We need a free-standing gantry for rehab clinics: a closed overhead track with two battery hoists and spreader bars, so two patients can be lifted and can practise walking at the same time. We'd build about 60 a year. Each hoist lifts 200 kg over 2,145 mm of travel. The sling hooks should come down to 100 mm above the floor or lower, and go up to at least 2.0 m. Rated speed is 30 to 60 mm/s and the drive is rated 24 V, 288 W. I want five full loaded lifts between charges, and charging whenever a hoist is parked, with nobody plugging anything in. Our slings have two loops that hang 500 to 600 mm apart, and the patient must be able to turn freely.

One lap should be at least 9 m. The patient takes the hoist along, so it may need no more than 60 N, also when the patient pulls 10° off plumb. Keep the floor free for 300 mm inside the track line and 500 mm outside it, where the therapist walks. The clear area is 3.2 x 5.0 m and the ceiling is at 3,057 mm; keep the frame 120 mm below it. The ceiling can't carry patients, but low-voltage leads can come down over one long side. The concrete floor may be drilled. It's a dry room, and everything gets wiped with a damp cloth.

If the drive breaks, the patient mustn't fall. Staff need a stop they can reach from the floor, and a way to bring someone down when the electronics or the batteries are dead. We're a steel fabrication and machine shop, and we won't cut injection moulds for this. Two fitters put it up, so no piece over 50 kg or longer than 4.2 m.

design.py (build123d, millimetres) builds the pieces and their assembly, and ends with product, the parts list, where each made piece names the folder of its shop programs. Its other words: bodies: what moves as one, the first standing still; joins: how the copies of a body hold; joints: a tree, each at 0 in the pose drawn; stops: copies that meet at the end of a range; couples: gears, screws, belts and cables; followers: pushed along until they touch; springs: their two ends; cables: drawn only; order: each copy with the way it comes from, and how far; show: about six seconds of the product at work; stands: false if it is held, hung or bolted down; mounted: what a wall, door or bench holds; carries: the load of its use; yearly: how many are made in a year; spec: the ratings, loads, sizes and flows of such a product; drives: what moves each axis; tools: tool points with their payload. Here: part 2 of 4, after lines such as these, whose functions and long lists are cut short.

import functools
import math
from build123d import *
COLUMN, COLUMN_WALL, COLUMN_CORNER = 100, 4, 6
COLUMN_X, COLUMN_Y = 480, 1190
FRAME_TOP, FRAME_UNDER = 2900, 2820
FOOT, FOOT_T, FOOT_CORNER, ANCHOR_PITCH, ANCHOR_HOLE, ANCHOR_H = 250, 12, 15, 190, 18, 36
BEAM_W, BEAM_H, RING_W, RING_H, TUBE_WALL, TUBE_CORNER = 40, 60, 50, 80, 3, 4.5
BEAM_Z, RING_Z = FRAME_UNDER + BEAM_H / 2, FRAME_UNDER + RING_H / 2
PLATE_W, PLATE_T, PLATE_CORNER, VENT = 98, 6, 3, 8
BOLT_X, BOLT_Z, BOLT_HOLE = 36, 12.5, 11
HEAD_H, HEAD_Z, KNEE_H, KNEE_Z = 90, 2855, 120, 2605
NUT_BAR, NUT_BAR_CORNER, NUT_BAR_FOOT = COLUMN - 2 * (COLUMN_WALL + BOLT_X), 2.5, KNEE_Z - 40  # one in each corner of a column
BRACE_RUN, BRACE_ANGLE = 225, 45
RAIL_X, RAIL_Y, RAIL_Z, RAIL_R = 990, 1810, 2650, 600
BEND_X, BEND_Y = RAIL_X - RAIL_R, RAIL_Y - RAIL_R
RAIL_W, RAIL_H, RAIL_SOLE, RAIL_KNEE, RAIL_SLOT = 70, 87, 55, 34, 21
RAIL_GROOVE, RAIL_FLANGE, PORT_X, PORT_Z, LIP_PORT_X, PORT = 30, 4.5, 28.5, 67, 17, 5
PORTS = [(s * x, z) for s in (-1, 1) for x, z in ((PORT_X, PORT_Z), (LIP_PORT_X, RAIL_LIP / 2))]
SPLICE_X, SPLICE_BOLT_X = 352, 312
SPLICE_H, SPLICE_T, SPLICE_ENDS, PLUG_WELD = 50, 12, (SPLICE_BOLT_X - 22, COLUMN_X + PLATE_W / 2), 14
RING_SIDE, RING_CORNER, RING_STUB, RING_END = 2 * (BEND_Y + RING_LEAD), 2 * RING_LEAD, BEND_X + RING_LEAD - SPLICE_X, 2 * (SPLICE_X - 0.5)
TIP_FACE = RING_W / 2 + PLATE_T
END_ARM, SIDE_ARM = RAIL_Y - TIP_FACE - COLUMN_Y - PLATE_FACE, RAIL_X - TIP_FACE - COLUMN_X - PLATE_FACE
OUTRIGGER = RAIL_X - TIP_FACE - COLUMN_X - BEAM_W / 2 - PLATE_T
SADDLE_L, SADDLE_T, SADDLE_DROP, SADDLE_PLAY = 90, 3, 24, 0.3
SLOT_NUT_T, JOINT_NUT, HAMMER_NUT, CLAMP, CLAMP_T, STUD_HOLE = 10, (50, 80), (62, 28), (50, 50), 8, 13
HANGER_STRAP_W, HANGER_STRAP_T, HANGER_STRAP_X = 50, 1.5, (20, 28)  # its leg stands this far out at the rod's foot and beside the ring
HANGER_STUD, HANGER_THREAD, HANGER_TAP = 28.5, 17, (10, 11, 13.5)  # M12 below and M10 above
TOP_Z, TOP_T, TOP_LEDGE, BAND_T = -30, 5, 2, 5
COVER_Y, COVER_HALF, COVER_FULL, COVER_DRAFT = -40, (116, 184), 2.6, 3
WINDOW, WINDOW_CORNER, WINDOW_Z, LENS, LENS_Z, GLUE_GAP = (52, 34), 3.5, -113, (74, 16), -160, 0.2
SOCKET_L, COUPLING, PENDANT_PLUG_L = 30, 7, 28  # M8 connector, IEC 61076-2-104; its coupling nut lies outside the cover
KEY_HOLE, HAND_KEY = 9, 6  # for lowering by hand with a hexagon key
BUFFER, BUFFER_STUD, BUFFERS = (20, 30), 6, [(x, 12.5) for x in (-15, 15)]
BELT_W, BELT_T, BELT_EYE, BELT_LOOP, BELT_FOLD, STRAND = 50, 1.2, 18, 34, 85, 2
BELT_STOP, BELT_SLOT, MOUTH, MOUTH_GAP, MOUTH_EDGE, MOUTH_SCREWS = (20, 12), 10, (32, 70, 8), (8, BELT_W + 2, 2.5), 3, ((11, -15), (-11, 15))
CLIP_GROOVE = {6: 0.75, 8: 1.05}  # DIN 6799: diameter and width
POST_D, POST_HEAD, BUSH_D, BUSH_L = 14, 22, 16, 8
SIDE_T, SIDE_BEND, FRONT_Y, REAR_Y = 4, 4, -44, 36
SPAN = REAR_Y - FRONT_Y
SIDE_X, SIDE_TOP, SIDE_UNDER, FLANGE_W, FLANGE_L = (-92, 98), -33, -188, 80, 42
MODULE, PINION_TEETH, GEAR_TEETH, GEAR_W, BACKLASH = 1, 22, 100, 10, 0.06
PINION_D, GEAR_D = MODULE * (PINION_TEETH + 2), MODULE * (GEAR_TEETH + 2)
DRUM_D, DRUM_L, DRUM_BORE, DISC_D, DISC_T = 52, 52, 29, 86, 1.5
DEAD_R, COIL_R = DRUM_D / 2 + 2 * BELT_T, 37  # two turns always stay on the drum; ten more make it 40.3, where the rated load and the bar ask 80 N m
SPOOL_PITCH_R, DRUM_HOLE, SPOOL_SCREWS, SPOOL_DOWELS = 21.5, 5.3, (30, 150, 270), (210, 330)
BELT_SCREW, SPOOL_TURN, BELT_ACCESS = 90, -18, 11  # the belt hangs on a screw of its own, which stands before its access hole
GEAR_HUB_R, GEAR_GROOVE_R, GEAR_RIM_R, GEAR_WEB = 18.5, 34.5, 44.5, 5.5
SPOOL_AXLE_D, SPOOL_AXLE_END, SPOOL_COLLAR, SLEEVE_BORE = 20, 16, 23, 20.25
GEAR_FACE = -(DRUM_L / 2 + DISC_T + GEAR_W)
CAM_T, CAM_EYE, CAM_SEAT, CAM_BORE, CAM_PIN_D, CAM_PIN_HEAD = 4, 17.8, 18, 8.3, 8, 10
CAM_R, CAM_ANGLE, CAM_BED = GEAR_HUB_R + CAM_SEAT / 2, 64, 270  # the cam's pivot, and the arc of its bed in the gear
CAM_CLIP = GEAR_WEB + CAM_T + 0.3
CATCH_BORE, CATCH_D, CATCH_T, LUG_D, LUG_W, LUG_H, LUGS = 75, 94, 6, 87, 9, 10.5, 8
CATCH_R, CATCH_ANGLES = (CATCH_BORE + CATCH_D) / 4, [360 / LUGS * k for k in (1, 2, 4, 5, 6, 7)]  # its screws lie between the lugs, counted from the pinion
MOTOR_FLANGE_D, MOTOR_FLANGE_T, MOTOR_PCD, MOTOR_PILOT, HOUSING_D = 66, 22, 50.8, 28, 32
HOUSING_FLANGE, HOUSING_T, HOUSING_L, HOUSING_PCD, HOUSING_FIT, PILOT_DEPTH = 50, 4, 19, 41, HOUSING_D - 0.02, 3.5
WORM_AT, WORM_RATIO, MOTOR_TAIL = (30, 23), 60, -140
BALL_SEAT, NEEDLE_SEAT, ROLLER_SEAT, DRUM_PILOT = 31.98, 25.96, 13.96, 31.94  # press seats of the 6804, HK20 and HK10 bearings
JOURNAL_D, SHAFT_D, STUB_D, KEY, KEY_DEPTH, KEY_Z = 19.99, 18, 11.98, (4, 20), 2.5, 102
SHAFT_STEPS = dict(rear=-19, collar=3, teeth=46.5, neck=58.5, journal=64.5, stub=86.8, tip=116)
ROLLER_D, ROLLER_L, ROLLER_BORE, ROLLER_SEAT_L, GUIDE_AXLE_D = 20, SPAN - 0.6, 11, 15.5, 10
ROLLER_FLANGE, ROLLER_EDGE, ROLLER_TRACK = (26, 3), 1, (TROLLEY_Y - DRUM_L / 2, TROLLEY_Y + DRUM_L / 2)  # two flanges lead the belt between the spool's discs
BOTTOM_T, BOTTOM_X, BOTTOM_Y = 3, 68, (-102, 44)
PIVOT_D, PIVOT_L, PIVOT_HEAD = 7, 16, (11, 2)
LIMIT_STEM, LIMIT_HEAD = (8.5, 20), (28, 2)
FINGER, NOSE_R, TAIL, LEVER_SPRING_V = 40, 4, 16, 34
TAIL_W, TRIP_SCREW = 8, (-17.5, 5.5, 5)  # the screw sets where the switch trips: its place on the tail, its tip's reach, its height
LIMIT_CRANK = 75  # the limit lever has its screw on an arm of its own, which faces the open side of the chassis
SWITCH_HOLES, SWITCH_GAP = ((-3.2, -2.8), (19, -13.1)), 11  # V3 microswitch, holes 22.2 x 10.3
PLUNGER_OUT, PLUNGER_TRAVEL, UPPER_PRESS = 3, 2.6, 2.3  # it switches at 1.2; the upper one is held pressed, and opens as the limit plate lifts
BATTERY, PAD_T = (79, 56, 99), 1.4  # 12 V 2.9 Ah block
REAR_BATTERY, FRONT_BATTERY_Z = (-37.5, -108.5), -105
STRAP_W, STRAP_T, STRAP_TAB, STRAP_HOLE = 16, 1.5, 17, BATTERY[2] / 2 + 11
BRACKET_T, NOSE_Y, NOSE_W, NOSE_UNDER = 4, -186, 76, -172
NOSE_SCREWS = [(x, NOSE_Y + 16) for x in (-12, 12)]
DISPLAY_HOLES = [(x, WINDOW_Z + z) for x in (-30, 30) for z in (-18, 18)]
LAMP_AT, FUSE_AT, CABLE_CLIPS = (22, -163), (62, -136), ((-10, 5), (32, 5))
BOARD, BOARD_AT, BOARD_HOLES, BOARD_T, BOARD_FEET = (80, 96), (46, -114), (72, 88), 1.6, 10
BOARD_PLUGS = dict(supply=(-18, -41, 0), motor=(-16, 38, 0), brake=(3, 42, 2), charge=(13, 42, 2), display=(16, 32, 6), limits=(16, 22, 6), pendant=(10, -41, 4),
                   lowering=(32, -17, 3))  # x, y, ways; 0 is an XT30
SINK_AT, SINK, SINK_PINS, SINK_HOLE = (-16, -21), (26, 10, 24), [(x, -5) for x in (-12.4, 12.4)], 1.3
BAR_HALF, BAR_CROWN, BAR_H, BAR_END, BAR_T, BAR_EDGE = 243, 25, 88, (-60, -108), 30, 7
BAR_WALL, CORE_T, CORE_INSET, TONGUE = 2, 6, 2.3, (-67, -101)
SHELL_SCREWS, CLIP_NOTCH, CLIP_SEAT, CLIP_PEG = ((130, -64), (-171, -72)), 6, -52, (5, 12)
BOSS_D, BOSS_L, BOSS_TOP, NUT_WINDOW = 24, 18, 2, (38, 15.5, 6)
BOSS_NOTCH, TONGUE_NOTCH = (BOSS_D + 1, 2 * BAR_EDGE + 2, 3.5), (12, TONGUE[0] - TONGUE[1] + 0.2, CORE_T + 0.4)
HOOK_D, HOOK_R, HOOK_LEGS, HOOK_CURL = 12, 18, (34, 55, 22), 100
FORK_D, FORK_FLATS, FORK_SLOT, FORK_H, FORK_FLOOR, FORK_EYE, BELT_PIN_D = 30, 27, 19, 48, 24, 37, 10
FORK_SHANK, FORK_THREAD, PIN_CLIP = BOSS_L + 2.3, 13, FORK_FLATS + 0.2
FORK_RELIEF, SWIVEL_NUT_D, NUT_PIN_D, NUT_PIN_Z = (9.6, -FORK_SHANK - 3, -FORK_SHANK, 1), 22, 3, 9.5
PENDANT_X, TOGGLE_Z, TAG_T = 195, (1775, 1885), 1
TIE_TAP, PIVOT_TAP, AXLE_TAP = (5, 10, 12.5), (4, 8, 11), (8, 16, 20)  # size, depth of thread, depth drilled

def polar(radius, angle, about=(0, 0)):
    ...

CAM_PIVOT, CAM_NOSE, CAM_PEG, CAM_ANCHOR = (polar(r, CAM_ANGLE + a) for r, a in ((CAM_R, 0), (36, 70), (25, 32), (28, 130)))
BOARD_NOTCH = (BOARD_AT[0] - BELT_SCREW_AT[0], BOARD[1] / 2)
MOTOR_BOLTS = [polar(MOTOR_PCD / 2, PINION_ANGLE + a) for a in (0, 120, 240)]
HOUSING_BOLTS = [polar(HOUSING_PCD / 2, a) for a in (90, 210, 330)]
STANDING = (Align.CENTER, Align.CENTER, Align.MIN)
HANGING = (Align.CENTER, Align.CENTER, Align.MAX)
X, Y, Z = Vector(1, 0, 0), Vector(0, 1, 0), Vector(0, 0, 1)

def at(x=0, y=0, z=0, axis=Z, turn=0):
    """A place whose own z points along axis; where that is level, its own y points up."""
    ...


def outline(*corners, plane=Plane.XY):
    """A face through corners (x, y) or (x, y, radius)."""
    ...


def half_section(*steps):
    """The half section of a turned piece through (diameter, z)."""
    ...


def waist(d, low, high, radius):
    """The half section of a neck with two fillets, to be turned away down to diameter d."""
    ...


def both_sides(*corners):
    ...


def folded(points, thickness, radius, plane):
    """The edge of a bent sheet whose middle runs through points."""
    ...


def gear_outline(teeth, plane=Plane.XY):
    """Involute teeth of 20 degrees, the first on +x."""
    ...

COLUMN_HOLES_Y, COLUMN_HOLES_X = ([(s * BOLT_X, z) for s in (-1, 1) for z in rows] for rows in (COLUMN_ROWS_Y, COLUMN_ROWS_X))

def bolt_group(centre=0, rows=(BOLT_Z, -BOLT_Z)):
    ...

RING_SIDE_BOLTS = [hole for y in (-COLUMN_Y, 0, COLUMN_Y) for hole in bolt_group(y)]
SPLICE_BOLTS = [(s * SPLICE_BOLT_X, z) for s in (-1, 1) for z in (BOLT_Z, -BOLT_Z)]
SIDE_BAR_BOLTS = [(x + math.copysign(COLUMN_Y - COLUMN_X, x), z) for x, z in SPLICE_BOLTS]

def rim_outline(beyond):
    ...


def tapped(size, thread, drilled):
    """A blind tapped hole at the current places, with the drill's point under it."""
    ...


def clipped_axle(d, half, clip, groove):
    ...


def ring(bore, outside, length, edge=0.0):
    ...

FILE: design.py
def tapped_post(*steps):
    """A guide post under steps of (diameter, height)."""
    shape, z = [], PIVOT_L
    for d, height in steps:
        shape += [(d, z), (d, z + height)]
        z += height
    with BuildPart() as post:
        revolve(half_section((0, -BOTTOM_T), (PIVOT_D - 0.6, -BOTTOM_T), (PIVOT_D, 0.3 - BOTTOM_T), (PIVOT_D, PIVOT_L), *shape, (0, z)), Axis.Z)
        with Locations(at(0, 0, -BOTTOM_T, -Z)):
            tapped(*PIVOT_TAP)
    return post.part


def make_pivot_post():
    return tapped_post(PIVOT_HEAD)


def make_limit_post():
    """Its head holds the upper limit switch pressed, and rises away from it."""
    return tapped_post(LIMIT_STEM, LIMIT_HEAD)


def belt_lever(crank):
    """Its finger lies on the belt, a spring pulls its tail, and a screw in an arm at crank degrees to the tail works a switch; z counts from the rear plate."""
    hub = PIVOT_L + BOTTOM_T - 0.4
    with BuildPart() as lever:
        Cylinder(6, hub, align=STANDING)
        with BuildSketch(Plane.XY.offset(13)):
            SlotCenterPoint((FINGER / 2, 0), (FINGER, 0), 2 * NOSE_R - 2)
            with Locations((FINGER, 0)):
                Circle(NOSE_R)
        extrude(amount=hub - 13)
        with BuildSketch():
            for turn in {0, crank}:
                RectangleRounded(4 - TRIP_SCREW[0], TAIL_W, 1.5, turn, align=(Align.MAX, Align.CENTER))
        extrude(amount=12)
        with Locations(Rot(0, 0, crank) * at(TRIP_SCREW[0], 0, TRIP_SCREW[2], Y)):
            Hole(1.6, TAIL_W / 2)  # the M4 screw forms its own thread, and stays where it is set
        with Locations((-TAIL, 0, 12)):
            Cylinder(3, 2, align=STANDING)
            Cylinder(1.5, 8, align=STANDING)  # peg for the spring
            with Locations((0, 0, 8)):
                Cylinder(2.5, 1.5, align=STANDING)
        Hole(PIVOT_D / 2 + 0.15)
    return lever.part


def make_slack_lever():
    return belt_lever(0)


def make_limit_lever():
    with BuildPart() as lever:
        mirror(belt_lever(LIMIT_CRANK), Plane.XZ)
    return lever.part


def make_spool_axle():
    """z counts forward from the rear plate."""
    collar, end, d, seat = REAR_Y - DRUM_L / 2, SIDE_T - 0.4, SPOOL_AXLE_END - 0.02, SPOOL_AXLE_D - 0.01
    with BuildPart() as axle:
        revolve(half_section((0, -end), (d - 1, -end), (d, 0.5 - end), (d, 0), (SPOOL_COLLAR, 0), (SPOOL_COLLAR, collar), (seat, collar),
                             (seat, SPAN - 0.5), (SPOOL_AXLE_D - 1, SPAN), (d, SPAN), (d, SPAN + end - 0.5), (d - 1, SPAN + end), (0, SPAN + end)), Axis.Z)
        with Locations(at(0, 0, -end, -Z)):
            tapped(*AXLE_TAP)
    return axle.part


def make_spool_spacer():
    return ring(SLEEVE_BORE, SPOOL_COLLAR, GEAR_FACE - FRONT_Y - 0.1)


DRUM_SPIGOT, ANCHOR_POCKET, ANCHOR_FLOOR, DOWEL_DEPTH = DISC_T + GEAR_W - 7, (11, 36, 4.5), 16.5, 12


def make_bearing_sleeve():
    return ring(SLEEVE_BORE, SPOOL_COLLAR, DRUM_L + DRUM_SPIGOT - 7)


def make_spool_drum():
    half = DRUM_L / 2
    with BuildPart() as drum:
        revolve(half_section((33, -half), (DRUM_D, -half), (DRUM_D, half), (DRUM_PILOT, half), (DRUM_PILOT, half + DRUM_SPIGOT - 0.4), (31.2, half + DRUM_SPIGOT),
                             (DRUM_BORE, half + DRUM_SPIGOT), (DRUM_BORE, 7 - half), (BALL_SEAT, 7 - half), (BALL_SEAT, 0.5 - half)), Axis.Z)
        with Locations(*[polar(SPOOL_PITCH_R, a) for a in (*SPOOL_SCREWS, BELT_SCREW)]):
            Hole(DRUM_HOLE / 2)
        with Locations(*[(*polar(SPOOL_PITCH_R, a), half) for a in SPOOL_DOWELS]):
            Hole(2.5, DOWEL_DEPTH)
        with BuildSketch(Plane.XZ.offset(-ANCHOR_FLOOR)):
            RectangleRounded(*ANCHOR_POCKET)  # the belt's loop hangs on the screw that crosses this pocket
        extrude(amount=-DRUM_D, mode=Mode.SUBTRACT)
    return drum.part


def make_guide_disc():
    with BuildPart() as disc:
        with BuildSketch():
            Circle(DISC_D / 2)
            Circle(16.1, mode=Mode.SUBTRACT)
            with Locations(*[polar(SPOOL_PITCH_R, a) for a in (*SPOOL_SCREWS, BELT_SCREW, *SPOOL_DOWELS)]):
                Circle(2.75, mode=Mode.SUBTRACT)
        extrude(amount=DISC_T)
    return disc.part


def gear_bed():
    """The bed of the overspeed cam and its spring; its round end backs the cam's eye."""
    with BuildSketch() as sketch:
        with BuildLine(mode=Mode.PRIVATE):
            arc = CenterArc((0, 0), CAM_R, CAM_ANGLE, CAM_BED)
        SlotArc(arc, CAM_SEAT)
    return sketch.sketch


def make_spool_gear():
    """Case-hardened like the pinion, and run in EP2 grease: the rated load presses the flanks with 1230 MPa, where they endure 1500."""
    with BuildPart() as gear:
        extrude(gear_outline(GEAR_TEETH), GEAR_W, dir=Z)
        with BuildSketch(Plane.XY.offset(GEAR_WEB)):
            Circle(GEAR_RIM_R)
            Circle(GEAR_GROOVE_R, mode=Mode.SUBTRACT)  # the catch ring's lugs stand in this groove
            add(gear_bed())
        extrude(amount=GEAR_W, mode=Mode.SUBTRACT)
        with Locations((0, 0, GEAR_W)):
            CounterSinkHole(BALL_SEAT / 2, 16.5, counter_sink_angle=90)  # takes the drum's pilot too
        with Locations(*[polar(SPOOL_PITCH_R, a) for a in (*SPOOL_SCREWS, BELT_SCREW, *SPOOL_DOWELS)]):
            Hole(2.5)  # M5, and two spring pins
        with Locations(at(*CAM_PIVOT, 0, -Z)):
            CounterSinkHole(CAM_PIN_D / 2, CAM_PIN_HEAD / 2, counter_sink_angle=90)
        with Locations(CAM_ANCHOR):
            Hole(1.5)
    return gear.part


def make_overspeed_cam():
    """Lies on the gear's hub; when the belt runs away at about 0.8 m/s its nose flies out, and the next lug draws it up to the rim.
    Its eye then bears on the end of its bed, so that the pin carries nothing. With the rated load on 1 m of belt, the stop pulls with 8.6 kN."""
    heel = polar(GEAR_HUB_R + 0.02, CAM_ANGLE + 21)
    with BuildPart() as cam:
        with BuildSketch():
            add(outline(CAM_NOSE, *[polar(run, CAM_ANGLE + 111, heel) for run in (18, -8)], polar(CAM_EYE / 2 - 0.5, CAM_ANGLE + 38, CAM_PIVOT)))
            with Locations(CAM_PIVOT):
                Circle(CAM_EYE / 2)
                Circle(CAM_BORE / 2, mode=Mode.SUBTRACT)
            with Locations(CAM_PEG):
                Circle(1.5, mode=Mode.SUBTRACT)
        extrude(amount=CAM_T, dir=Z)
    return cam.part


def make_cam_pin():
    """Its sunk head is shut in between the gear and the guide disc."""
    d, head, clip = CAM_PIN_D - 0.04, CAM_PIN_HEAD - 0.6, CAM_CLIP + CLIP_GROOVE[6]
    with BuildPart() as pin:
        revolve(half_section((0, 0), (head, 0), (head, 0.25), (d, 0.97), (d, CAM_CLIP), (6, CAM_CLIP), (6, clip), (d, clip),
                             (d, clip + 1.2), (d - 0.8, clip + 1.6), (0, clip + 1.6)), Axis.Z)  # groove for DIN 6799 6
    return pin.part


def make_catch_ring():
    """Screwed to the front plate, with its lugs in the gear's groove; x points to the pinion."""
    with BuildPart() as catch:
        with BuildSketch():
            with PolarLocations(CATCH_R, LUGS, 180 / LUGS):
                Rectangle(CATCH_D - CATCH_BORE, LUG_W)
            Circle(LUG_D / 2, mode=Mode.INTERSECT)
        extrude(amount=LUG_H)
        Cylinder(CATCH_D / 2, CATCH_T, align=STANDING)
        Hole(CATCH_BORE / 2)
        with Locations(*[polar(CATCH_R, -angle) for angle in CATCH_ANGLES]):
            Hole(2.5)  # M5
    return catch.part


def make_drive_shaft():
    """The pinion is cut on the shaft: its root circle is smaller than the needle bearings' journals."""
    s, tip, journal, stub = SHAFT_STEPS, PINION_D, JOURNAL_D, STUB_D
    with BuildPart() as shaft:
        revolve(half_section((0, s["rear"]), (journal - 2, s["rear"]), (journal, s["rear"] + 1), (journal, 0), (tip, 0), (tip, s["collar"]), (SHAFT_D, s["collar"]),
                             (SHAFT_D, s["journal"]), (journal, s["journal"]), (journal, s["stub"] - 1), (journal - 2, s["stub"]), (stub, s["stub"]),
                             (stub, s["tip"] - 1), (stub - 2, s["tip"]), (0, s["tip"])), Axis.Z)
        extrude(gear_outline(PINION_TEETH, Plane.XY.offset(s["teeth"])), s["neck"] - s["teeth"], dir=Z)
        with BuildSketch(Plane.YZ.offset(STUB_D / 2 - KEY_DEPTH)):
            with Locations((0, KEY_Z)):
                SlotOverall(KEY[1], KEY[0], rotation=90)  # DIN 6885 A
        extrude(amount=5, mode=Mode.SUBTRACT)
    return shaft.part


def make_motor_flange():
    spigot, pilot = HOUSING_FIT, MOTOR_FLANGE_T - PILOT_DEPTH
    with BuildPart() as flange:
        revolve(half_section((27, -SIDE_T), (spigot - 1, -SIDE_T), (spigot, 0.5 - SIDE_T), (spigot, 0), (MOTOR_FLANGE_D, 0), (MOTOR_FLANGE_D, MOTOR_FLANGE_T),
                             (MOTOR_PILOT + 1, MOTOR_FLANGE_T), (MOTOR_PILOT, MOTOR_FLANGE_T - 0.5), (MOTOR_PILOT, pilot), (22, pilot),
                             (22, 20 - SIDE_T), (NEEDLE_SEAT, 20 - SIDE_T), (NEEDLE_SEAT, 0.5 - SIDE_T)), Axis.Z)  # seat of an HK2020
        with Locations(*MOTOR_BOLTS):
            Hole(3.3)
    return flange.part


def make_bearing_housing():
    body = HOUSING_FIT
    with BuildPart() as housing:
        revolve(half_section((21, -HOUSING_L), (body - 1, -HOUSING_L), (body, 0.5 - HOUSING_L), (body, 0), (HOUSING_FLANGE, 0), (HOUSING_FLANGE, HOUSING_T),
                             (27, HOUSING_T), (NEEDLE_SEAT, HOUSING_T - 0.5), (NEEDLE_SEAT, 2 - HOUSING_L), (21, 2 - HOUSING_L)), Axis.Z)  # seat of an HK2016
        with Locations(*HOUSING_BOLTS):
            Hole(2.25)
    return housing.part


def make_guide_roller():
    half = ROLLER_L / 2
    end = [(ROLLER_D, half), (14.6, half), (ROLLER_SEAT, half - 0.3), (ROLLER_SEAT, half - ROLLER_SEAT_L), (ROLLER_BORE, half - ROLLER_SEAT_L)]  # seat of an HK1015
    rim, width = ROLLER_FLANGE
    with BuildPart() as roller:
        revolve(half_section(*end, *[(d, -z) for d, z in reversed(end)]), Axis.Z)
        for z, s in zip(ROLLER_TRACK, (-1, 1)):
            revolve(half_section((ROLLER_D, z), (rim - 2 * ROLLER_EDGE, z), (rim, z + s * ROLLER_EDGE), (rim, z + s * width), (ROLLER_D, z + s * width)), Axis.Z)
    return roller.part


GUIDE_RACE, GUIDE_CLIP, GUIDE_HALF = GUIDE_AXLE_D - 0.01, SPAN / 2 + SIDE_T + 0.1, SPAN / 2 + SIDE_T + 3


def make_guide_axle():
    return clipped_axle(GUIDE_RACE, GUIDE_HALF, GUIDE_CLIP, 8)  # grooves for DIN 6799 8


def make_battery_strap():
    ear, side = (BATTERY[k] / 2 + 0.2 + STRAP_T / 2 for k in (0, 2))
    top, foot = PAD_T + BATTERY[1] + STRAP_T / 2, STRAP_T / 2
    with BuildPart() as strap:
        extrude(folded(both_sides((side + STRAP_TAB - 1, foot), (side, foot), (side, top)), STRAP_T, STRAP_T, Plane.YZ), STRAP_W / 2, both=True)
        extrude(folded(both_sides((ear, top - 12), (ear, top)), STRAP_T, STRAP_T, Plane.XZ), STRAP_W / 2, both=True)
        with GridLocations(0, 2 * STRAP_HOLE, 1, 2):
            Hole(2.25)
    return strap.part


NOSE_TAPS = {3: DISPLAY_HOLES, 4: [(0, FRONT_BATTERY_Z + s * STRAP_HOLE) for s in (-1, 1)]}


def make_nose_bracket():
    """Hangs from the top plate, with the second battery behind it and the display in front."""
    middle, top = -BRACKET_T / 2, TOP_Z - BRACKET_T / 2
    with BuildPart() as bracket:
        extrude(folded([(middle, NOSE_UNDER), (middle, top), (26, top)], BRACKET_T, BRACKET_T, Plane.YZ), NOSE_W / 2, both=True)
        fillet(bracket.edges().filter_by(Axis.Y).group_by(Axis.Z)[0], 12)
        for d, places in {**NOSE_TAPS, 8.3: [LAMP_AT]}.items():
            with Locations(Plane.XZ), Locations(*places):
                Hole(d / 2, BRACKET_T)
        with Locations(*[(x, y - NOSE_Y, TOP_Z) for x, y in NOSE_SCREWS]):
            Hole(2, BRACKET_T)  # M4
    return bracket.part


def make_control_board():
    with BuildPart() as board:
        with BuildSketch():
            Rectangle(*BOARD)
            with GridLocations(*BOARD_HOLES, 2, 2):
                Circle(1.6, mode=Mode.SUBTRACT)
            with Locations(*[(x, y) for x, y, ways in BOARD_PLUGS.values() if not ways]), GridLocations(5, 0, 2, 1):
                Circle(1.35, mode=Mode.SUBTRACT)  # pins of the XT30 sockets
            with Locations(SINK_AT), Locations(*SINK_PINS):
                Circle(SINK_HOLE / 2, mode=Mode.SUBTRACT)
            with Locations(BOARD_NOTCH):
                Circle(BELT_ACCESS / 2, mode=Mode.SUBTRACT)  # the belt's screw passes here
        extrude(amount=BOARD_T)
    return board.part


# ================================================================ spreader bar, drawn lying: y is up
def bar_outline(inset=0.0):
    with BuildSketch() as sketch:
        rim = outline(*both_sides((0, -BAR_H, 600), (BAR_HALF, BAR_END[1], 9), (BAR_HALF, BAR_END[0], 9), (BAR_CROWN, 0, 60))).face().outer_wire()
        add(Face(rim.offset_2d(-inset) if inset else rim))
    return sketch.sketch


def bar_half(inset=0.0, past=0.0):
    with BuildPart() as half:
        extrude(Pos(0, 0, -past) * bar_outline(inset - past * math.tan(math.radians(COVER_DRAFT))), BAR_T / 2 - inset + past, taper=COVER_DRAFT)
        fillet(half.edges().group_by(Axis.Z)[-1], BAR_EDGE - inset)
    return half.part


def make_bar_shell():
    """Two screws hold each shell, so that it comes off when swivel and welds are inspected."""
    with BuildPart() as shell:
        add(bar_half())
        add(bar_half(BAR_WALL), mode=Mode.SUBTRACT)
        with BuildSketch():
            RectangleRounded(*BOSS_NOTCH)
            with Locations((-PENDANT_X, CLIP_SEAT + 10)):
                SlotOverall(20, CLIP_NOTCH, rotation=90)  # for the pendant's clip
            with Locations(*SHELL_SCREWS):
                Circle(1.7)
        extrude(amount=BAR_T, mode=Mode.SUBTRACT)
        with Locations((BAR_HALF, sum(TONGUE) / 2), (-BAR_HALF, sum(TONGUE) / 2)):
            Box(*TONGUE_NOTCH, mode=Mode.SUBTRACT)
    return shell.part


CORE_TAPS = [(s * x, y) for s in (-1, 1) for x, y in SHELL_SCREWS]


def make_bar_core():
    with BuildPart() as core:
        with BuildSketch():
            add(bar_outline(CORE_INSET))
            with Locations((BAR_HALF - 8, sum(TONGUE) / 2), (8 - BAR_HALF, sum(TONGUE) / 2)):
                Rectangle(24, TONGUE[0] - TONGUE[1])
            Rectangle(BOSS_D, 2 * BOSS_L, mode=Mode.SUBTRACT)
            with Locations((0, BOSS_TOP - BOSS_L - NUT_WINDOW[1] / 2)):
                RectangleRounded(*NUT_WINDOW, mode=Mode.SUBTRACT)  # for the swivel's nut; the strip below it bears 12 kN on the hooks
            for x, y, d in ((58, -52, 36), (106, -60, 32), (150, -68, 26), (190, -75, 20)):
                with Locations((x, y), (-x, y)):
                    Circle(d / 2, mode=Mode.SUBTRACT)
            with Locations(*CORE_TAPS):
                Circle(1.5, mode=Mode.SUBTRACT)  # M3
        extrude(amount=CORE_T, dir=Z)
    return core.part


def make_sling_hook():
    with BuildPart() as hook:
        with BuildLine() as path:
            leg = Line((0, 0), (0, -HOOK_LEGS[0]))
            for turn, length in zip((180, HOOK_CURL), HOOK_LEGS[1:]):
                bow = JernArc(leg @ 1, leg % 1, HOOK_R, turn)
                leg = Line(bow @ 1, bow @ 1 + (bow % 1) * length)
        with BuildSketch(Plane.XZ):
            Circle(HOOK_D / 2)
        sweep(path=path.line)
        chamfer([edge for face in hook.faces().filter_by(GeomType.PLANE) for edge in face.edges()], 1)
    return hook.part


def make_swivel_boss():
    return ring(BUSH_D, BOSS_D, BOSS_L)


def turned_fork():
    d, tip = POST_D - 0.05, -FORK_SHANK - FORK_THREAD
    with BuildPart() as fork:
        revolve(half_section((0, tip), (10, tip), (12, tip + 1), (12, -FORK_SHANK), (d - 0.6, -FORK_SHANK), (d, 0.3 - FORK_SHANK),
                             (d, 0), (20, 0), (20, 10), (FORK_D, 18), (FORK_D, FORK_H), (0, FORK_H)), Axis.Z)  # M12
    return fork.part


def make_swivel_nut():
    """The bar turns on its face. It is run up to the fork's shoulder, drilled together with it and pinned"""
    with BuildPart() as nut:
        add(ring(12, SWIVEL_NUT_D, FORK_THREAD, 0.5))  # M12
        with Locations(at(0, 0, NUT_PIN_Z, Y)):
            Hole(NUT_PIN_D / 2)
    return nut.part


def make_swivel_fork():
    with BuildPart() as fork:
        add(turned_fork())
        revolve(waist(*FORK_RELIEF), Axis.Z, mode=Mode.SUBTRACT)
        with Locations(at(0, 0, -FORK_SHANK - NUT_PIN_Z, Y)):
            Hole(NUT_PIN_D / 2)
        with Locations((0, 0, FORK_FLOOR)):
            Box(FORK_D, FORK_SLOT, FORK_H, align=STANDING, mode=Mode.SUBTRACT)
            with GridLocations(0, FORK_FLATS + 4, 1, 2):
                Box(FORK_D, 4, FORK_H, align=STANDING, mode=Mode.SUBTRACT)
        with Locations(at(0, 0, FORK_EYE, Y)):
            Hole(BELT_PIN_D / 2)
    return fork.part


def make_belt_pin():
    d, clip = BELT_PIN_D - 0.05, PIN_CLIP
    with BuildPart() as pin:
        revolve(half_section((0, -2), (13, -2), (13, 0), (d, 0), (d, clip), (8, clip), (8, clip + CLIP_GROOVE[8]), (d, clip + CLIP_GROOVE[8]), (d, clip + 2.5), (d - 1, clip + 3), (0, clip + 3)), Axis.Z)  # DIN 6799 8
    return pin.part


def make_stop_tag():
    with BuildPart() as tag:
        extrude(outline((0, 12, 5), (-48, -66, 5), (48, -66, 5)), TAG_T, dir=Z)
        Hole(2)
    return tag.part


# ================================================================ standard parts
ACROSS_FLATS = {4: 7, 8: 13, 12: 18, 16: 24}
SOCKET_HEADS = {"ISO4762": {3: (5.5, 3, 2.5), 5: (8.5, 5, 4)},
                "ISO7380": {3: (5.7, 1.65, 2), 4: (7.6, 2.2, 2.5), 5: (9.5, 2.75, 3), 6: (10.5, 3.3, 4), 8: (14, 4.4, 5), 10: (17.5, 5.5, 6)},
                "ISO10642": {4: (8.96, 2.48, 2.5)},
                "ISO4026": {3: (3, 3, 1.5), 4: (4, 4.5, 2)}}  # across, high, key


def hexagon(across, height, bore=0):
    with BuildPart() as piece:
        with BuildSketch():
            RegularPolygon(across / 2, 6, major_radius=False)
        extrude(amount=height)
        edge = across / 16
        revolve(half_section((bore, 0), (across * 0.96, 0), (across * 1.2, edge), (across * 1.2, height - edge), (across * 0.96, height), (bore, height)), Axis.Z, mode=Mode.INTERSECT)
    return piece.part


def make_hex_bolt(d, head, length):
    with BuildPart() as bolt:
        add(hexagon(ACROSS_FLATS[d], head))
        Cylinder(d / 2, length, align=HANGING)
    return bolt.part


FLANGE_NUT_H, FLANGE_BOLTS = 10, (90, 60, 25, 20)


def flanged_hexagon(height, bore=0):
    with BuildPart() as head:
        add(hexagon(15, height, bore))
        revolve(half_section((12, 0), (21.8, 0), (21.8, 1.5), (12, 3.5)), Axis.Z)
    return head.part


def make_flange_nut():  # DIN 6923 M10
    return flanged_hexagon(FLANGE_NUT_H, 10)


def make_flange_bolt(length):  # DIN 6921 M10
    with BuildPart() as bolt:
        add(flanged_hexagon(9.2))
        Cylinder(5, length, align=HANGING)
    return bolt.part


def make_screw(standard, d, length):
    head, high, key = SOCKET_HEADS[standard][d]
    shape = {"ISO4762": [(d, 0), (head, 0), (head, 0.9 * high), (0.9 * head, high), (0, high)],
             "ISO7380": [(d, 0), (head, 0), (head, 0.15 * high), (0.9 * head, 0.4 * high), (0.42 * head, high), (0, high)],
             "ISO10642": [(d, -high), (head, 0), (0, 0)],
             "ISO4026": [(d, 0), (0, 0)]}[standard]
    with BuildPart() as screw:
        revolve(half_section((0, -length), (0.8 * d, -length), (d, 0.1 * d - length), *shape), Axis.Z)
        with BuildSketch(Plane.XY.offset(shape[-1][1])):
            RegularPolygon(key / 2, 6, major_radius=False)
        extrude(amount=-0.55 * high, mode=Mode.SUBTRACT)
    return screw.part


def make_tapping_screw(d, length):
    with BuildPart() as screw:
        revolve(half_section((0, -length), (0.2 * d, -length), (d, 0.8 * d - length), (d, 0), (1.9 * d, 0), (1.9 * d, 0.48 * d), (1.25 * d, 0.83 * d), (0, 0.83 * d)), Axis.Z)
    return screw.part


def make_nut(d, height, collar=0.0):
    with BuildPart() as nut:
        add(hexagon(ACROSS_FLATS[d], height, d))
        if collar:
            revolve(half_section((d, height), (0.94 * ACROSS_FLATS[d], height), (0.8 * ACROSS_FLATS[d], height + collar), (d, height + collar)), Axis.Z)
    return nut.part


def make_e_clip(groove, outside, thickness):
    with BuildPart() as clip:
        add(ring(groove, outside, thickness))
        with Locations((outside / 2, 0)):
            Box(outside, 0.85 * groove, thickness, align=STANDING, mode=Mode.SUBTRACT)
    return clip.part


def make_key():
    with BuildPart() as key:
        with BuildSketch():
            SlotOverall(KEY[1], KEY[0], rotation=90)
        extrude(amount=KEY[0])
    return key.part


def make_neck_pin(length):
    with BuildPart() as pin:
        revolve(half_section((0, 0), (2.4, 0), (3, 0.3), (3, length - 3.6), (2, length - 3.6), (2, length - 2.2), (3, length - 2.2), (3, length), (0, length)), Axis.Z)
    return pin.part


def make_round_ring(across, cord):
    with BuildPart() as hoop:
        Torus(across / 2, cord / 2)
    return hoop.part


# ================================================================ bought units
def make_edge_band():
    """Rubber round the top plate, against which the cover's rim closes."""
    with BuildPart() as band:
        with BuildSketch():
            add(rim_outline(TOP_LEDGE))
            add(rim_outline(TOP_LEDGE - BAND_T), mode=Mode.SUBTRACT)
        extrude(amount=TOP_T)
    return band.part


def make_cable_clip():
    with BuildPart() as clip:
        Box(10, 21, 11, align=HANGING)
        with Locations((0, 0, -2)):
            Box(10, 18.5, 7.7, align=HANGING, mode=Mode.SUBTRACT)
    return clip.part


def make_flanged_bush():
    with BuildPart() as bush:
        revolve(half_section((POST_D + 0.03, -1), (POST_HEAD, -1), (POST_HEAD, 0), (BUSH_D, 0), (BUSH_D, BUSH_L), (POST_D + 0.03, BUSH_L)), Axis.Z)
    return bush.part


def make_bumper():
    with BuildPart() as bumper:
        Cylinder(BUFFER[0] / 2, BUFFER[1], align=STANDING)
        Cylinder(3, BUFFER_STUD, align=HANGING)
    return bumper.part


def make_grommet(hole):
    with BuildPart() as grommet:
        revolve(half_section((hole - 3, -1.5), (hole + 5, -1.5), (hole + 5, 0), (hole, 0), (hole, SIDE_T), (hole + 5, SIDE_T), (hole + 5, SIDE_T + 1.5), (hole - 3, SIDE_T + 1.5)), Axis.Z)
    return grommet.part


def make_hex_spacer():
    with BuildPart() as spacer:
        add(hexagon(5.5, BOARD_FEET))
        Cylinder(1.5, 4, align=HANGING)
        with Locations((0, 0, BOARD_FEET)):
            Hole(1.5, 6)
    return spacer.part


WORM_PLACE = at(0, *WORM_AT, -X)
BRAKE_PLACE = at(MOTOR_TAIL, *WORM_AT, -X)
BRAKE_SCREWS, BRAKE_L = [(0, 19), (0, -19)], 24


def make_motor_case():
    """z is the output's axis, from the mounting face; the motor lies along -x."""
    with BuildPart() as case:
        revolve(half_section((0, -3), (MOTOR_PILOT - 0.05, -3), (MOTOR_PILOT - 0.05, 0), (66, 0), (72, 8), (72, 36), (64, 40), (0, 40)), Axis.Z)
        with BuildPart(mode=Mode.PRIVATE) as can:
            revolve(half_section((0, -22), (24, -22), (24, 28), (64, 38), (64, 130), (50, -MOTOR_TAIL), (0, -MOTOR_TAIL)), Axis.Z)
        with BuildPart(mode=Mode.PRIVATE) as room:
            revolve(half_section((0, -22), (12.1, -22), (12.1, 43.9), (46, 43.9), (46, 128.1), (6.1, 128.1), (6.1, -MOTOR_TAIL), (0, -MOTOR_TAIL)), Axis.Z)
        with Locations(WORM_PLACE):
            add(can.part)
            add(room.part, mode=Mode.SUBTRACT)
        with Locations((-28, WORM_AT[0] + 20, WORM_AT[1])):
            Box(18, 18, 18)  # terminal box
        revolve(half_section((0, -3), (20.1, -3), (20.1, 15.9), (48, 15.9), (48, 30.1), (20.1, 30.1), (20.1, 35), (0, 35)), Axis.Z, mode=Mode.SUBTRACT)
        with Locations(*MOTOR_BOLTS):
            Hole(3, 12)
        with Locations(BRAKE_PLACE), Locations(*BRAKE_SCREWS):
            Hole(1.5, 8)
    return case.part


def make_motor_output():
    with BuildPart() as output:
        revolve(half_section((12, -3), (20, -3), (20, 16), (47.6, 16), (47.6, 30), (20, 30), (20, 34), (12, 34)), Axis.Z)
        with Locations((STUB_D / 2, 0)):
            Box(3.6, KEY[0], 80, mode=Mode.SUBTRACT)
    return output.part


def make_motor_rotor():
    with BuildPart() as rotor:
        revolve(half_section((0, -22), (12, -22), (12, 44), (45, 44), (45, 128), (HUB_BORE - 0.02, 128), (HUB_BORE - 0.02, 14 - MOTOR_TAIL), (0, 14 - MOTOR_TAIL)), Axis.Z)
        with BuildSketch(Plane.XY.offset(-22)):
            RegularPolygon(HAND_KEY / 2, 6, major_radius=False)  # ISO 2936 key
        extrude(amount=8, mode=Mode.SUBTRACT)
        with Locations(at(0, 0, HUB_GAP + HUB_L / 2 - MOTOR_TAIL, Y)):
            Hole(HUB_PIN / 2)
    return rotor.part


HUB_FLATS, HUB_L, HUB_BORE, HUB_GAP, HUB_PIN = 14, 10, 6, 1, 2


def make_brake_hub():  # steel hexagon bar, cross-pinned to the motor's tail; the brake's disc shuts the pin in
    with BuildPart() as hub:
        with BuildSketch():
            RegularPolygon(HUB_FLATS / 2, 6, major_radius=False)
            Circle(HUB_BORE / 2, mode=Mode.SUBTRACT)
        extrude(amount=HUB_L)
        with Locations(at(0, 0, HUB_L / 2, Y)):
            Hole(HUB_PIN / 2)
    return hub.part


def make_brake():
    with BuildPart() as brake:
        revolve(half_section((18, 0), (50, 0), (50, BRAKE_L), (18, BRAKE_L), (18, 8.1), (33, 8.1), (33, 2.9), (18, 2.9)), Axis.Z)
        with Locations(*BRAKE_SCREWS):
            Hole(1.7)
    return brake.part


def make_brake_disc():
    with BuildPart() as disc:
        with BuildSketch(Plane.XY.offset(3)):
            Circle(16)
            RegularPolygon(HUB_FLATS / 2 + 0.03, 6, major_radius=False, mode=Mode.SUBTRACT)
        extrude(amount=5)
    return disc.part


POLE = (29, 19)


def make_battery():
    with BuildPart() as battery:
        Box(*BATTERY)
        chamfer(battery.edges(), 1.2)
        with Locations(*[(s * POLE[0], POLE[1], BATTERY[2] / 2) for s in (-1, 1)]):
            Box(6, 3, 7, align=STANDING)  # 4.8 mm tabs in their insulated receptacles
    return battery.part


def make_block(*size):
    with BuildPart() as block:
        Box(*size, align=STANDING)
    return block.part


def make_fuse_holder():
    with BuildPart() as holder:
        Box(14, 28, 22, align=HANGING)
        with Locations((0, 0, -22)):
            Box(5, 19, 6, align=HANGING)  # blade fuse
        with GridLocations(0, 16, 1, 2):
            Hole(2, 7)
    return holder.part


def make_switch_body():
    with BuildPart() as switch:
        with Locations((7.9, -7.95)):
            Box(27.8, 15.9, 10.3)
        fillet(switch.edges().filter_by(Axis.Z), 2)
        Box(2.9, 12, 4.3, mode=Mode.SUBTRACT)
        with Locations((0, -PLUNGER_OUT)):
            Box(2.9, 1 + PLUNGER_TRAVEL, 6.1, align=(Align.CENTER, Align.MAX, Align.CENTER), mode=Mode.SUBTRACT)
        with Locations(*SWITCH_HOLES):
            Hole(1.55)
    return switch.part


def make_switch_plunger():
    with BuildPart() as plunger:
        Box(2.8, 2 * PLUNGER_OUT, 4.2)
        with Locations((0, -3.5)):
            Box(2.8, 1, 6)
    return plunger.part


STOP_PULL, STOP_ROD = 5, -32  # the rod stands out under the cover, where a finger pushes it back


def make_stop_switch():
    with BuildPart() as switch:
        Box(20, 24, 22, align=STANDING)
        Cylinder(6, 10, align=HANGING)
        with Locations((0, 0, 22)), GridLocations(0, 6, 1, 3):
            Box(7, 3, 6, align=STANDING)
        revolve(half_section((0, -10), (5.1, -10), (5.1, 4), (9.1, 4), (9.1, 8 + STOP_PULL), (0, 8 + STOP_PULL)), Axis.Z, mode=Mode.SUBTRACT)
    return switch.part


def make_stop_rod():
    with BuildPart() as rod:
        revolve(half_section((0, STOP_ROD), (5, STOP_ROD), (5, 4 + STOP_PULL), (9, 4 + STOP_PULL), (9, 8 + STOP_PULL), (0, 8 + STOP_PULL)), Axis.Z)
    return rod.part


TOGGLE_EYE, TAG_RING = 4, 20


def make_stop_toggle():
    with BuildPart() as toggle:
        revolve(outline((0, 0), (7, 0, 3), (8, -14, 20), (4, -34, 60), (8, -76, 30), (6, -86, 4), (0, -86), plane=Plane.XZ), Axis.Z)
        with BuildSketch(Plane.XZ), Locations((0, TOGGLE_EYE)):
            Circle(TOGGLE_EYE + 1)
            Circle(2, mode=Mode.SUBTRACT)
        extrude(amount=1, both=True)
    return toggle.part


def make_pendant_socket():
    with BuildPart() as socket:
        revolve(half_section((0, 12), (8, 12), (8, 4), (13, 4), (13, 0), (8, 0), (8, -SOCKET_L), (0, -SOCKET_L)), Axis.Z)
    return socket.part


PENDANT_PLUG_Z = SIDE_UNDER - SOCKET_L + COUPLING


def make_pendant_plug():
    with BuildPart() as plug:
        revolve(half_section((0, -COUPLING), (8, -COUPLING), (8, 0), (10, 0), (10, -11), (8, -12), (5, -PENDANT_PLUG_L), (0, -PENDANT_PLUG_L)), Axis.Z)
    return plug.part


def make_round_plug():
    with BuildPart() as plug:
        revolve(half_section((0, -3), (8, -3), (8, -11), (14, -11), (14, -22), (7, -32), (0, -32)), Axis.Z)
    return plug.part


def make_display():
    with BuildPart() as display:
        Box(68, 44, BOARD_T, align=STANDING)
        Box(WINDOW[0] + 1, WINDOW[1] + 4, 12, align=STANDING)
        with Locations((30, 0)):
            Box(8, 13, 5, align=HANGING)  # its plug
        with Locations(*[(x, z - WINDOW_Z) for x, z in DISPLAY_HOLES]):
            Hole(1.6)
    return display.part


def make_lamp():
    with BuildPart() as lamp:
        revolve(half_section((0, -16), (8, -16), (8, 0), (10, 0), (10, 1), (5, 1), (4, 3), (0, 3.5)), Axis.Z)
    return lamp.part


def plug_size(ways):
    """Length, width and height of a board socket: JST XH, or an XT30."""
    return (2.5 * ways + 2.4, 5.8, 7) if ways else (10.2, 5.2, 10)


def make_board_socket(ways):
    length, width, height = plug_size(ways)
    with BuildPart() as socket:
        Box(length, width, height, align=STANDING)
        add(make_board_plug(ways), mode=Mode.SUBTRACT)
    return socket.part


def make_board_plug(ways):
    length, width, height = plug_size(ways)
    with BuildPart() as plug:
        with Locations((0, 0, 2)):
            Box(length - 1.6, width - 1.6, height, align=STANDING)
            with Locations((0, width / 4)):
                Box(1.5, width / 2, height, align=STANDING)  # key
        with Locations((0, 0, height)):
            Box(length, width, 3, align=STANDING)
    return plug.part


def make_heat_sink():
    with BuildPart() as sink:
        with BuildSketch():
            Rectangle(SINK[0], 2, align=(Align.CENTER, Align.MAX))
            with GridLocations((SINK[0] - 1.2) / 5, 0, 6, 1):
                Rectangle(1.2, SINK[1], align=(Align.CENTER, Align.MAX))
        extrude(amount=SINK[2])
        with Locations(*SINK_PINS):
            Cylinder(0.5, 3, align=HANGING)
    return sink.part

def make_belt_coil():
    """The belt's inner loop, its edges turned in to fill the drum's pocket, and the two turns that never leave the drum."""
    with BuildPart() as coil:
        Cylinder(DEAD_R, BELT_W)
        Cylinder(DRUM_D / 2, BELT_W, mode=Mode.SUBTRACT)
        with BuildSketch():
            with Locations((0, SPOOL_PITCH_R + 1.25)):
                SlotCenterToCenter(2.5, 5 + 2 * BELT_T, rotation=90)
            with Locations((0, SPOOL_PITCH_R)):
                Circle(2.5, mode=Mode.SUBTRACT)
        extrude(amount=BELT_LOOP / 2, both=True)
    return coil.part


def make_belt_end():
    """The webbing folded narrow into an eye and sewn back on itself; its tail is rolled into a stop that lifts the limit plate."""
    with BuildPart() as end:
        extrude(outline(*both_sides((BELT_EYE / 2, 0), (BELT_EYE / 2, 16), (BELT_W / 2 - 7, BELT_FOLD)), plane=Plane.YZ), 2.5, both=True)
        with BuildSketch(Plane.XZ):
            Circle(9)
            Polygon((8.4, 3), (2.5, 16), (-2.5, 16), (-8.4, 3), align=None)
        extrude(amount=BELT_EYE / 2, both=True)
        with BuildSketch(Plane.XZ), Locations((0, BELT_FOLD - BELT_STOP[1] / 2)):
            RectangleRounded(*BELT_STOP, 2)
        extrude(amount=BELT_W / 2 - 7, both=True)
        with Locations(at(axis=Y)):
            Hole(BELT_PIN_D / 2 + 0.05)
    return end.part


PENDANT, PENDANT_TOP, CLIP_T = (50, 22, 220), 0, 4
CLIP_JAW = (BAR_T + CLIP_T) / 2


def make_pendant():
    """Hangs by its clip on the bar, and is measured from the bar's crown."""
    width, depth, length = PENDANT
    top, back = PENDANT_TOP, CLIP_JAW + CLIP_T / 2
    with BuildPart() as pendant:
        face = outline(*both_sides((width / 2 - 3, top, 14), (width / 2 + 2, top - 70, 300), (width / 2 - 5, top - length, 18)), plane=Plane.XZ.offset(-back))
        extrude(face, depth, dir=Y)
        fillet(pendant.edges().group_by(Axis.Y)[-1] + pendant.edges().group_by(Axis.Y)[0], 6)
        with Locations(*[at(0, back + depth, top - z, Y) for z in (45, 80)]):
            Cylinder(11, 3)  # up and down
    return pendant.part


def make_pendant_clip():
    top = PENDANT_TOP + 18
    with BuildPart() as clip:
        extrude(folded([(CLIP_JAW, -108), (CLIP_JAW, top), (-CLIP_JAW, top), (-CLIP_JAW, -88)], CLIP_T, 13, Plane.YZ), 9, both=True)
        extrude(outline((BAR_T / 2, -99), (BAR_T / 2 - 0.6, -100.2), (BAR_T / 2, -104), plane=Plane.YZ), 9, both=True)  # a bead snaps under the bar
        with Locations(at(0, CLIP_JAW, CLIP_SEAT + CLIP_PEG[0] / 2, -Y)):
            Cylinder(CLIP_PEG[0] / 2, CLIP_PEG[1], align=STANDING)  # a peg sits in the shell's notch
    return clip.part


# ================================================================ where every copy goes, and in which order
PLACES, BODIES, JOINS = {}, {"frame": []}, []
JOINTS, STOPS, COUPLES, FOLLOWERS, SPRINGS, CABLES, DRIVES, TOOLS, CARRIES = ([] for _ in range(9))


def numbers(vector):
    return [round(v, 5) for v in vector]


class Bench:
    """A group that is built aside: it notes each copy's place, body and step, in a frame of its own."""

    def __init__(self, name, place=Location(), body="frame"):
        self.name, self.place, self.body, self.steps = name, place, body, []

    def aside(self, name, place=Location(), body=None):
        return Bench(f"{self.name} {name}".strip(), self.place * place, body or self.body)

    def point(self, *xyz):
        return numbers((self.place * Pos(Vector(*xyz))).position)

    def way(self, vector):
        return numbers((self.place * Pos(vector)).position - self.place.position)

    def copy(self, piece, place=Location(), body=None):
        PLACES.setdefault(piece, []).append(self.place * place)
        name = f"{piece}-{len(PLACES[piece])}"
        BODIES.setdefault(body or self.body, []).append(name)
        return name

    def step(self, names, *moves, **words):
        """The moves lead from the copies' place outward."""
        if len(moves) == 1:
            words.update({"from": self.way(moves[0].normalized()), "travel": round(moves[0].length, 1)})
        elif moves:
            words["path"] = [self.way(move) for move in moves]
        self.steps.append({"put": names, **words})
        return names

    def put(self, piece, place=Location(), *moves, body=None, in_place=None, **joins):
        name = self.copy(piece, place, body)
        self.step([name], *moves, **({"in_place": in_place} if in_place else {}))
        JOINS.extend([name, other, how] for how, others in joins.items() for other in ([others] if isinstance(others, str) else others))
        return name

    def drive(self, piece, places, travel, body=None, **joins):
        """Copies that come in together along their own axis."""
        names = [self.copy(piece, place, body) for place in places]
        JOINS.extend([name, other, how] for how, other in joins.items() for name in names)
        return self.step(names, (places[0] * Pos(0, 0, travel)).position - places[0].position)

    def unit(self, parts, place, *moves):
        """The fixed and the moving parts of a bought unit, as {piece: body}."""
        return self.step([self.copy(piece, place, body) for piece, body in parts.items()], *moves)

    def fit(self, group, *moves):
        self.steps.append({"group": group.name, "steps": group.steps})
        self.step(["@" + group.name], *moves)

    def bolt(self, length, places, grip, sleeve):
        self.drive(f"Flange bolt M10x{length}", places, length + 5)
        self.drive(sleeve, [place * Pos(0, 0, -grip) for place in places], -length)
        self.drive("Flange nut", [place * Pos(0, 0, -grip) * Rot(180, 0, 0) for place in places], 25)

    def joint(self, kind, body, point, axis, name=None, **words):
        JOINTS.append({"name": name or body, "type": kind, "on": self.body, "moves": body, "at": self.point(point), "axis": self.way(axis), **words})

    def spring(self, piece, fixed, body, moving, *moves):
        """An extension spring hooked from a pin of this body to one of another."""
        way = (moving - fixed).normalized()
        start, end = fixed + way * HOOK_PIN, moving - way * HOOK_PIN
        name = self.put(piece, Location(Plane(start, z_dir=way)), *moves)
        SPRINGS.append({"copy": name, "from": [self.body, self.point(start)], "to": [body, self.point(end)]})

    def run(self, d, *corners):
        """Points of a lead that goes straight from corner to corner, and round each on a radius of 3.3 diameters."""
        line = [Vector(*corner) for corner in corners]
        ways = [(b - a).normalized() for a, b in zip(line, line[1:])]
        points = [(line[0], ways[0])]
        for corner, before, after in zip(line[1:], ways, ways[1:]):
            lead = 3.3 * d * math.tan(math.radians(before.get_angle(after)) / 2)
            points += [(corner - before * lead, before), (corner + after * lead, after)]
        return [[self.body, self.point(point), self.way(way)] for point, way in [*points, (line[-1], ways[-1])]]

    def wire(self, d, colour, *corners):
        CABLES.append({"d": d, "finish": f"{colour} rubber", "through": self.run(d, *corners)})


HOOK_PIN = 1.5
LEVER_SPRING = dict(wire=0.6, outer=5, active_coils=20, free_length=20, fitted_length=LEVER_SPRING_V - 2 * HOOK_PIN)  # 5.8 N on a switch of 1 N
CAM_SPRING = dict(wire=0.2, outer=3, active_coils=70, free_length=21, fitted_length=round(math.dist(CAM_PEG, CAM_ANCHOR) - 2 * HOOK_PIN, 1))  # 1.3 times the cam's weight
PLATE_SPRING = dict(wire=0.7, outer=9.4, active_coils=6, free_length=22, fitted_length=PIVOT_L)  # 3.7 N on a switch of 1 N


def coil(spring):
    return ring(spring["outer"] - 2 * spring["wire"], spring["outer"], spring["fitted_length"])


def make_lever_spring():
    return coil(LEVER_SPRING)


def make_cam_spring():
    return coil(CAM_SPRING)


def make_plate_spring():
    return coil(PLATE_SPRING)


CORNERS = [(a, b) for a in (-1, 1) for b in (-1, 1)]


def braced_end(bench, beam, face, along_y):
    """The head plate, knee brace and knee plate that join a beam to the column face at face, whose x points along the beam; gives their bolts' places."""
    out = (face * Pos(X)).position - face.position
    bench.put("Long head plate" if along_y else "Cross head plate", face * at(0, 0, HEAD_Z, X), out * -20, weld=beam)
    brace = bench.put("Knee brace", face * Pos(PLATE_T + BRACE_RUN / 2, 0, FRAME_UNDER - BRACE_RUN / 2) * Rot(0, -BRACE_ANGLE, 0), Z * -30, weld=beam)
    bench.put("Knee plate", face * at(0, 0, KNEE_Z, X, 0 if along_y else 180), out * -20, weld=brace)
    return [face * at(PLATE_T, y, z, X) for y, z in (COLUMN_HOLES_Y if along_y else COLUMN_HOLES_X)]


def build_frame(site):
    """All welds are MIG fillets; each weldment is powder coated as a whole."""
    for k, (a, b) in enumerate(CORNERS, 1):
        post = site.aside(f"column {k}", Pos(a * COLUMN_X, b * COLUMN_Y))
        foot = post.put("Foot plate")
        column = post.put("Column", Location(), Z * 30, weld=foot)
        for turn in range(0, 360, 90):
            post.put("Gusset", Rot(0, 0, turn) * at(COLUMN / 2, PLATE_T / 2, FOOT_T, -Y), Vector(*polar(90, turn)), weld=[foot, column])
        post.drive("Nut bar", [Pos(i * BOLT_X, j * BOLT_X) for i, j in CORNERS], FRAME_TOP - NUT_BAR_FOOT + 5, weld=column)  # located by bolts, tacked at the top
        post.put("Column cap", Pos(0, 0, FRAME_TOP), Z * 20, weld=column)
        anchors = [post.place * Pos(i * ANCHOR_PITCH / 2, j * ANCHOR_PITCH / 2) for i, j in CORNERS]
        site.drive("Floor anchor", anchors, 10)
        site.fit(post, Z * (ANCHOR_H + 5))
        site.drive("Washer M16", [place * Pos(0, 0, FOOT_T) for place in anchors], 30)
        site.drive("Nut M16", [place * Pos(0, 0, FOOT_T + 3) for place in anchors], 30)

    for name, turn, offset, reach, along_y in [("Cross beam", t, COLUMN_Y, COLUMN_X, False) for t in (0, 180)] + [("Long beam", t, COLUMN_X, COLUMN_Y, True) for t in (90, 270)]:
        span = site.aside(f"{name.lower()} {turn // 180 + 1}", Rot(0, 0, turn) * Pos(0, -offset))
        beam = span.put(name, at(z=BEAM_Z, turn=180))
        ends = [braced_end(span, beam, Rot(0, 0, end) * Pos(COLUMN / 2 - reach, 0), along_y) for end in (0, 180)]
        site.fit(span, Vector(*polar(150, turn - 90)))
        for bolts in ends:
            site.drive("Flange bolt M10x25", [span.place * place for place in bolts], 30)

    for k, (a, b) in enumerate(CORNERS, 1):
        centre = Pos(a * COLUMN_X, b * COLUMN_Y)
        for name, length, turn, along_y in (("Side arm", SIDE_ARM, 90 - 90 * a, False), ("End arm", END_ARM, 90 * b, True)):
            arm = site.aside(f"{name.lower()} {k}", centre * Rot(0, 0, turn) * Pos(COLUMN / 2, 0))
            beam = arm.put(name, Pos(PLATE_T + length / 2, 0, BEAM_Z))
            bolts = braced_end(arm, beam, Location(), along_y)
            arm.put("Tip plate", at(PLATE_T + length, 0, RING_Z, X), X * 20, weld=beam)
            site.fit(arm, Vector(*polar(60, turn)))
            site.drive("Flange bolt M10x25", [arm.place * place for place in bolts], 30)

    for k, turn in enumerate((180, 0), 1):
        side, out = Rot(0, 0, turn), Vector(*polar(1, turn))
        root = COLUMN_X + BEAM_W / 2
        rigger = site.aside(f"outrigger {k}", side)
        beam = rigger.put("Outrigger", Pos(root + PLATE_T + OUTRIGGER / 2, 0, BEAM_Z))
        rigger.put("Root plate", at(root, 0, BEAM_Z, X), X * -20, weld=beam)
        rigger.put("Tip plate", at(RAIL_X - TIP_FACE, 0, RING_Z, X), X * 20, weld=beam)
        site.fit(rigger, out * 40)
        site.bolt(60, [side * at(root + PLATE_T, y, BEAM_Z + z, X) for y, z in bolt_group()], BEAM_W + PLATE_T, "Beam sleeve")

        half = site.aside(f"ring half {k}", side * Pos(0, 0, RING_Z))
        runner = half.put("Ring side", at(RAIL_X, turn=90))
        inner = RAIL_X - RING_W / 2
        half.put("Backing plate", at(inner + TUBE_WALL, 0, 0, X), Y * (RING_SIDE / 2 + PLATE_W), weld=runner)
        for b in (-1, 1):
            half.put("Splice bar", at(inner + TUBE_WALL, b * (COLUMN_Y - COLUMN_X), 0, X, 90 - 90 * b), Y * (b * 500))
        half.drive("Flange bolt M10x20", [at(inner, y, z, -X) for y, z in SIDE_BAR_BOLTS], 25)
        for b in (-1, 1):
            corner = half.put("Ring corner", at(*polar(RAIL_R, 45 * b, (BEND_X, b * BEND_Y)), turn=90 + 45 * b), Z * 100, weld=runner)
            half.put("Ring stub", at(SPLICE_X + RING_STUB / 2, b * RAIL_Y, 0, Z * -b), Z * 100, weld=corner)
        overlap = SPLICE_ENDS[1] - SPLICE_X + 5
        site.fit(half, out * overlap)
        site.drive("Flange bolt M10x25", [side * at(RAIL_X - TIP_FACE, y, RING_Z + z, -X) for y, z in RING_SIDE_BOLTS], 30)
        for b in (-1, 1):
            if k == 1:
                build_ring_end(site, -b, overlap)
            site.drive("Flange bolt M10x25", [side * at(x, b * (RAIL_Y - TIP_FACE), RING_Z + z, Y * -b) for x, z in bolt_group(COLUMN_X)], 30)


def build_ring_end(site, b, overlap):
    """It slides onto the splice bar that stands out of the ring's first half, and brings the bar for the second."""
    end = site.aside(f"ring end {(b + 3) // 2}", at(0, b * RAIL_Y, RING_Z, turn=90 + 90 * b))
    first, second = (at(0, RING_W / 2 - TUBE_WALL, 0, -Y, 90 - 90 * s) for s in (b, -b))
    site.put("Splice bar", end.place * first, X * overlap)
    end.put("Ring end")
    end.put("Splice bar", second, X * (-b * 70))
    end.drive("Flange bolt M10x20", [at(x, RING_W / 2, z, Y) for x, z in SPLICE_BOLTS if x * b < 0], 25)
    site.fit(end, X * 70, Y * (b * 80))
    site.drive("Flange bolt M10x20", [end.place * at(x, RING_W / 2, z, Y) for x, z in SPLICE_BOLTS if x * b > 0], 25)


SLOT_NUT_Z = RAIL_H - RAIL_FLANGE - SLOT_NUT_T


def hammer_nut(site, place):
    site.step([site.copy("Hammer nut", place * Pos(0, 0, SLOT_NUT_Z))], Z * 30, turn={"at": numbers(place.position), "axis": [0, 0, 1], "angle": 90})


def stand_rod(bench, place, joint):
    """A hanger rod, screwed into the nut in the rail's groove; place is on the rail's underside, with y along it. Shims under the strap's foot level the rail."""
    z = RAIL_H
    for piece, thickness in (("Joint saddle", SADDLE_T), ("Clamp plate", CLAMP_T)) if joint else (("Clamp plate", CLAMP_T), ("Large washer M12", SADDLE_T)):
        bench.put(piece, place * Pos(0, 0, z), Z * 30)
        z += thickness
    spot = bench.place * place
    out = 1 if (spot * Pos(1, 0, 0)).position.length > spot.position.length else -1  # the strap stands on the lap's outer side
    bench.put("Hanger strap", place * at(z=z, turn=90 - 90 * out), Z * 30)
    bench.put("Hanger rod", place * Pos(0, 0, z + HANGER_STRAP_T), Z * (HANGER_STUD + 5), (place * Pos(-60 * out, 0, 0)).position - place.position)
    return spot * Pos(0, 0, -RAIL_Z)


def hang(site, rail, way, places):
    """The rail comes in from outside with its straps over the ring; bolts then go down through the ring into the hanger rods above places."""
    site.drive("Hanger sleeve", [place * Pos(0, 0, FRAME_UNDER + TUBE_WALL) for place in places], 90)
    site.fit(rail, way)
    site.drive("Flange bolt M10x90", [place * Pos(0, 0, FRAME_TOP + HANGER_STRAP_T) for place in places], 95)


def joint_pins(site, place, rail):
    """Four pins that stand half out of the rail's end at place, whose y points out of the rail."""
    pins = site.drive("Joint pin", [place * at(x, -20, z, Y) for x, z in PORTS], 30, press=rail)
    site.put("Joint nut", place * Pos(0, 0, SLOT_NUT_Z), (place * Pos(Y * 60)).position - place.position)
    return pins
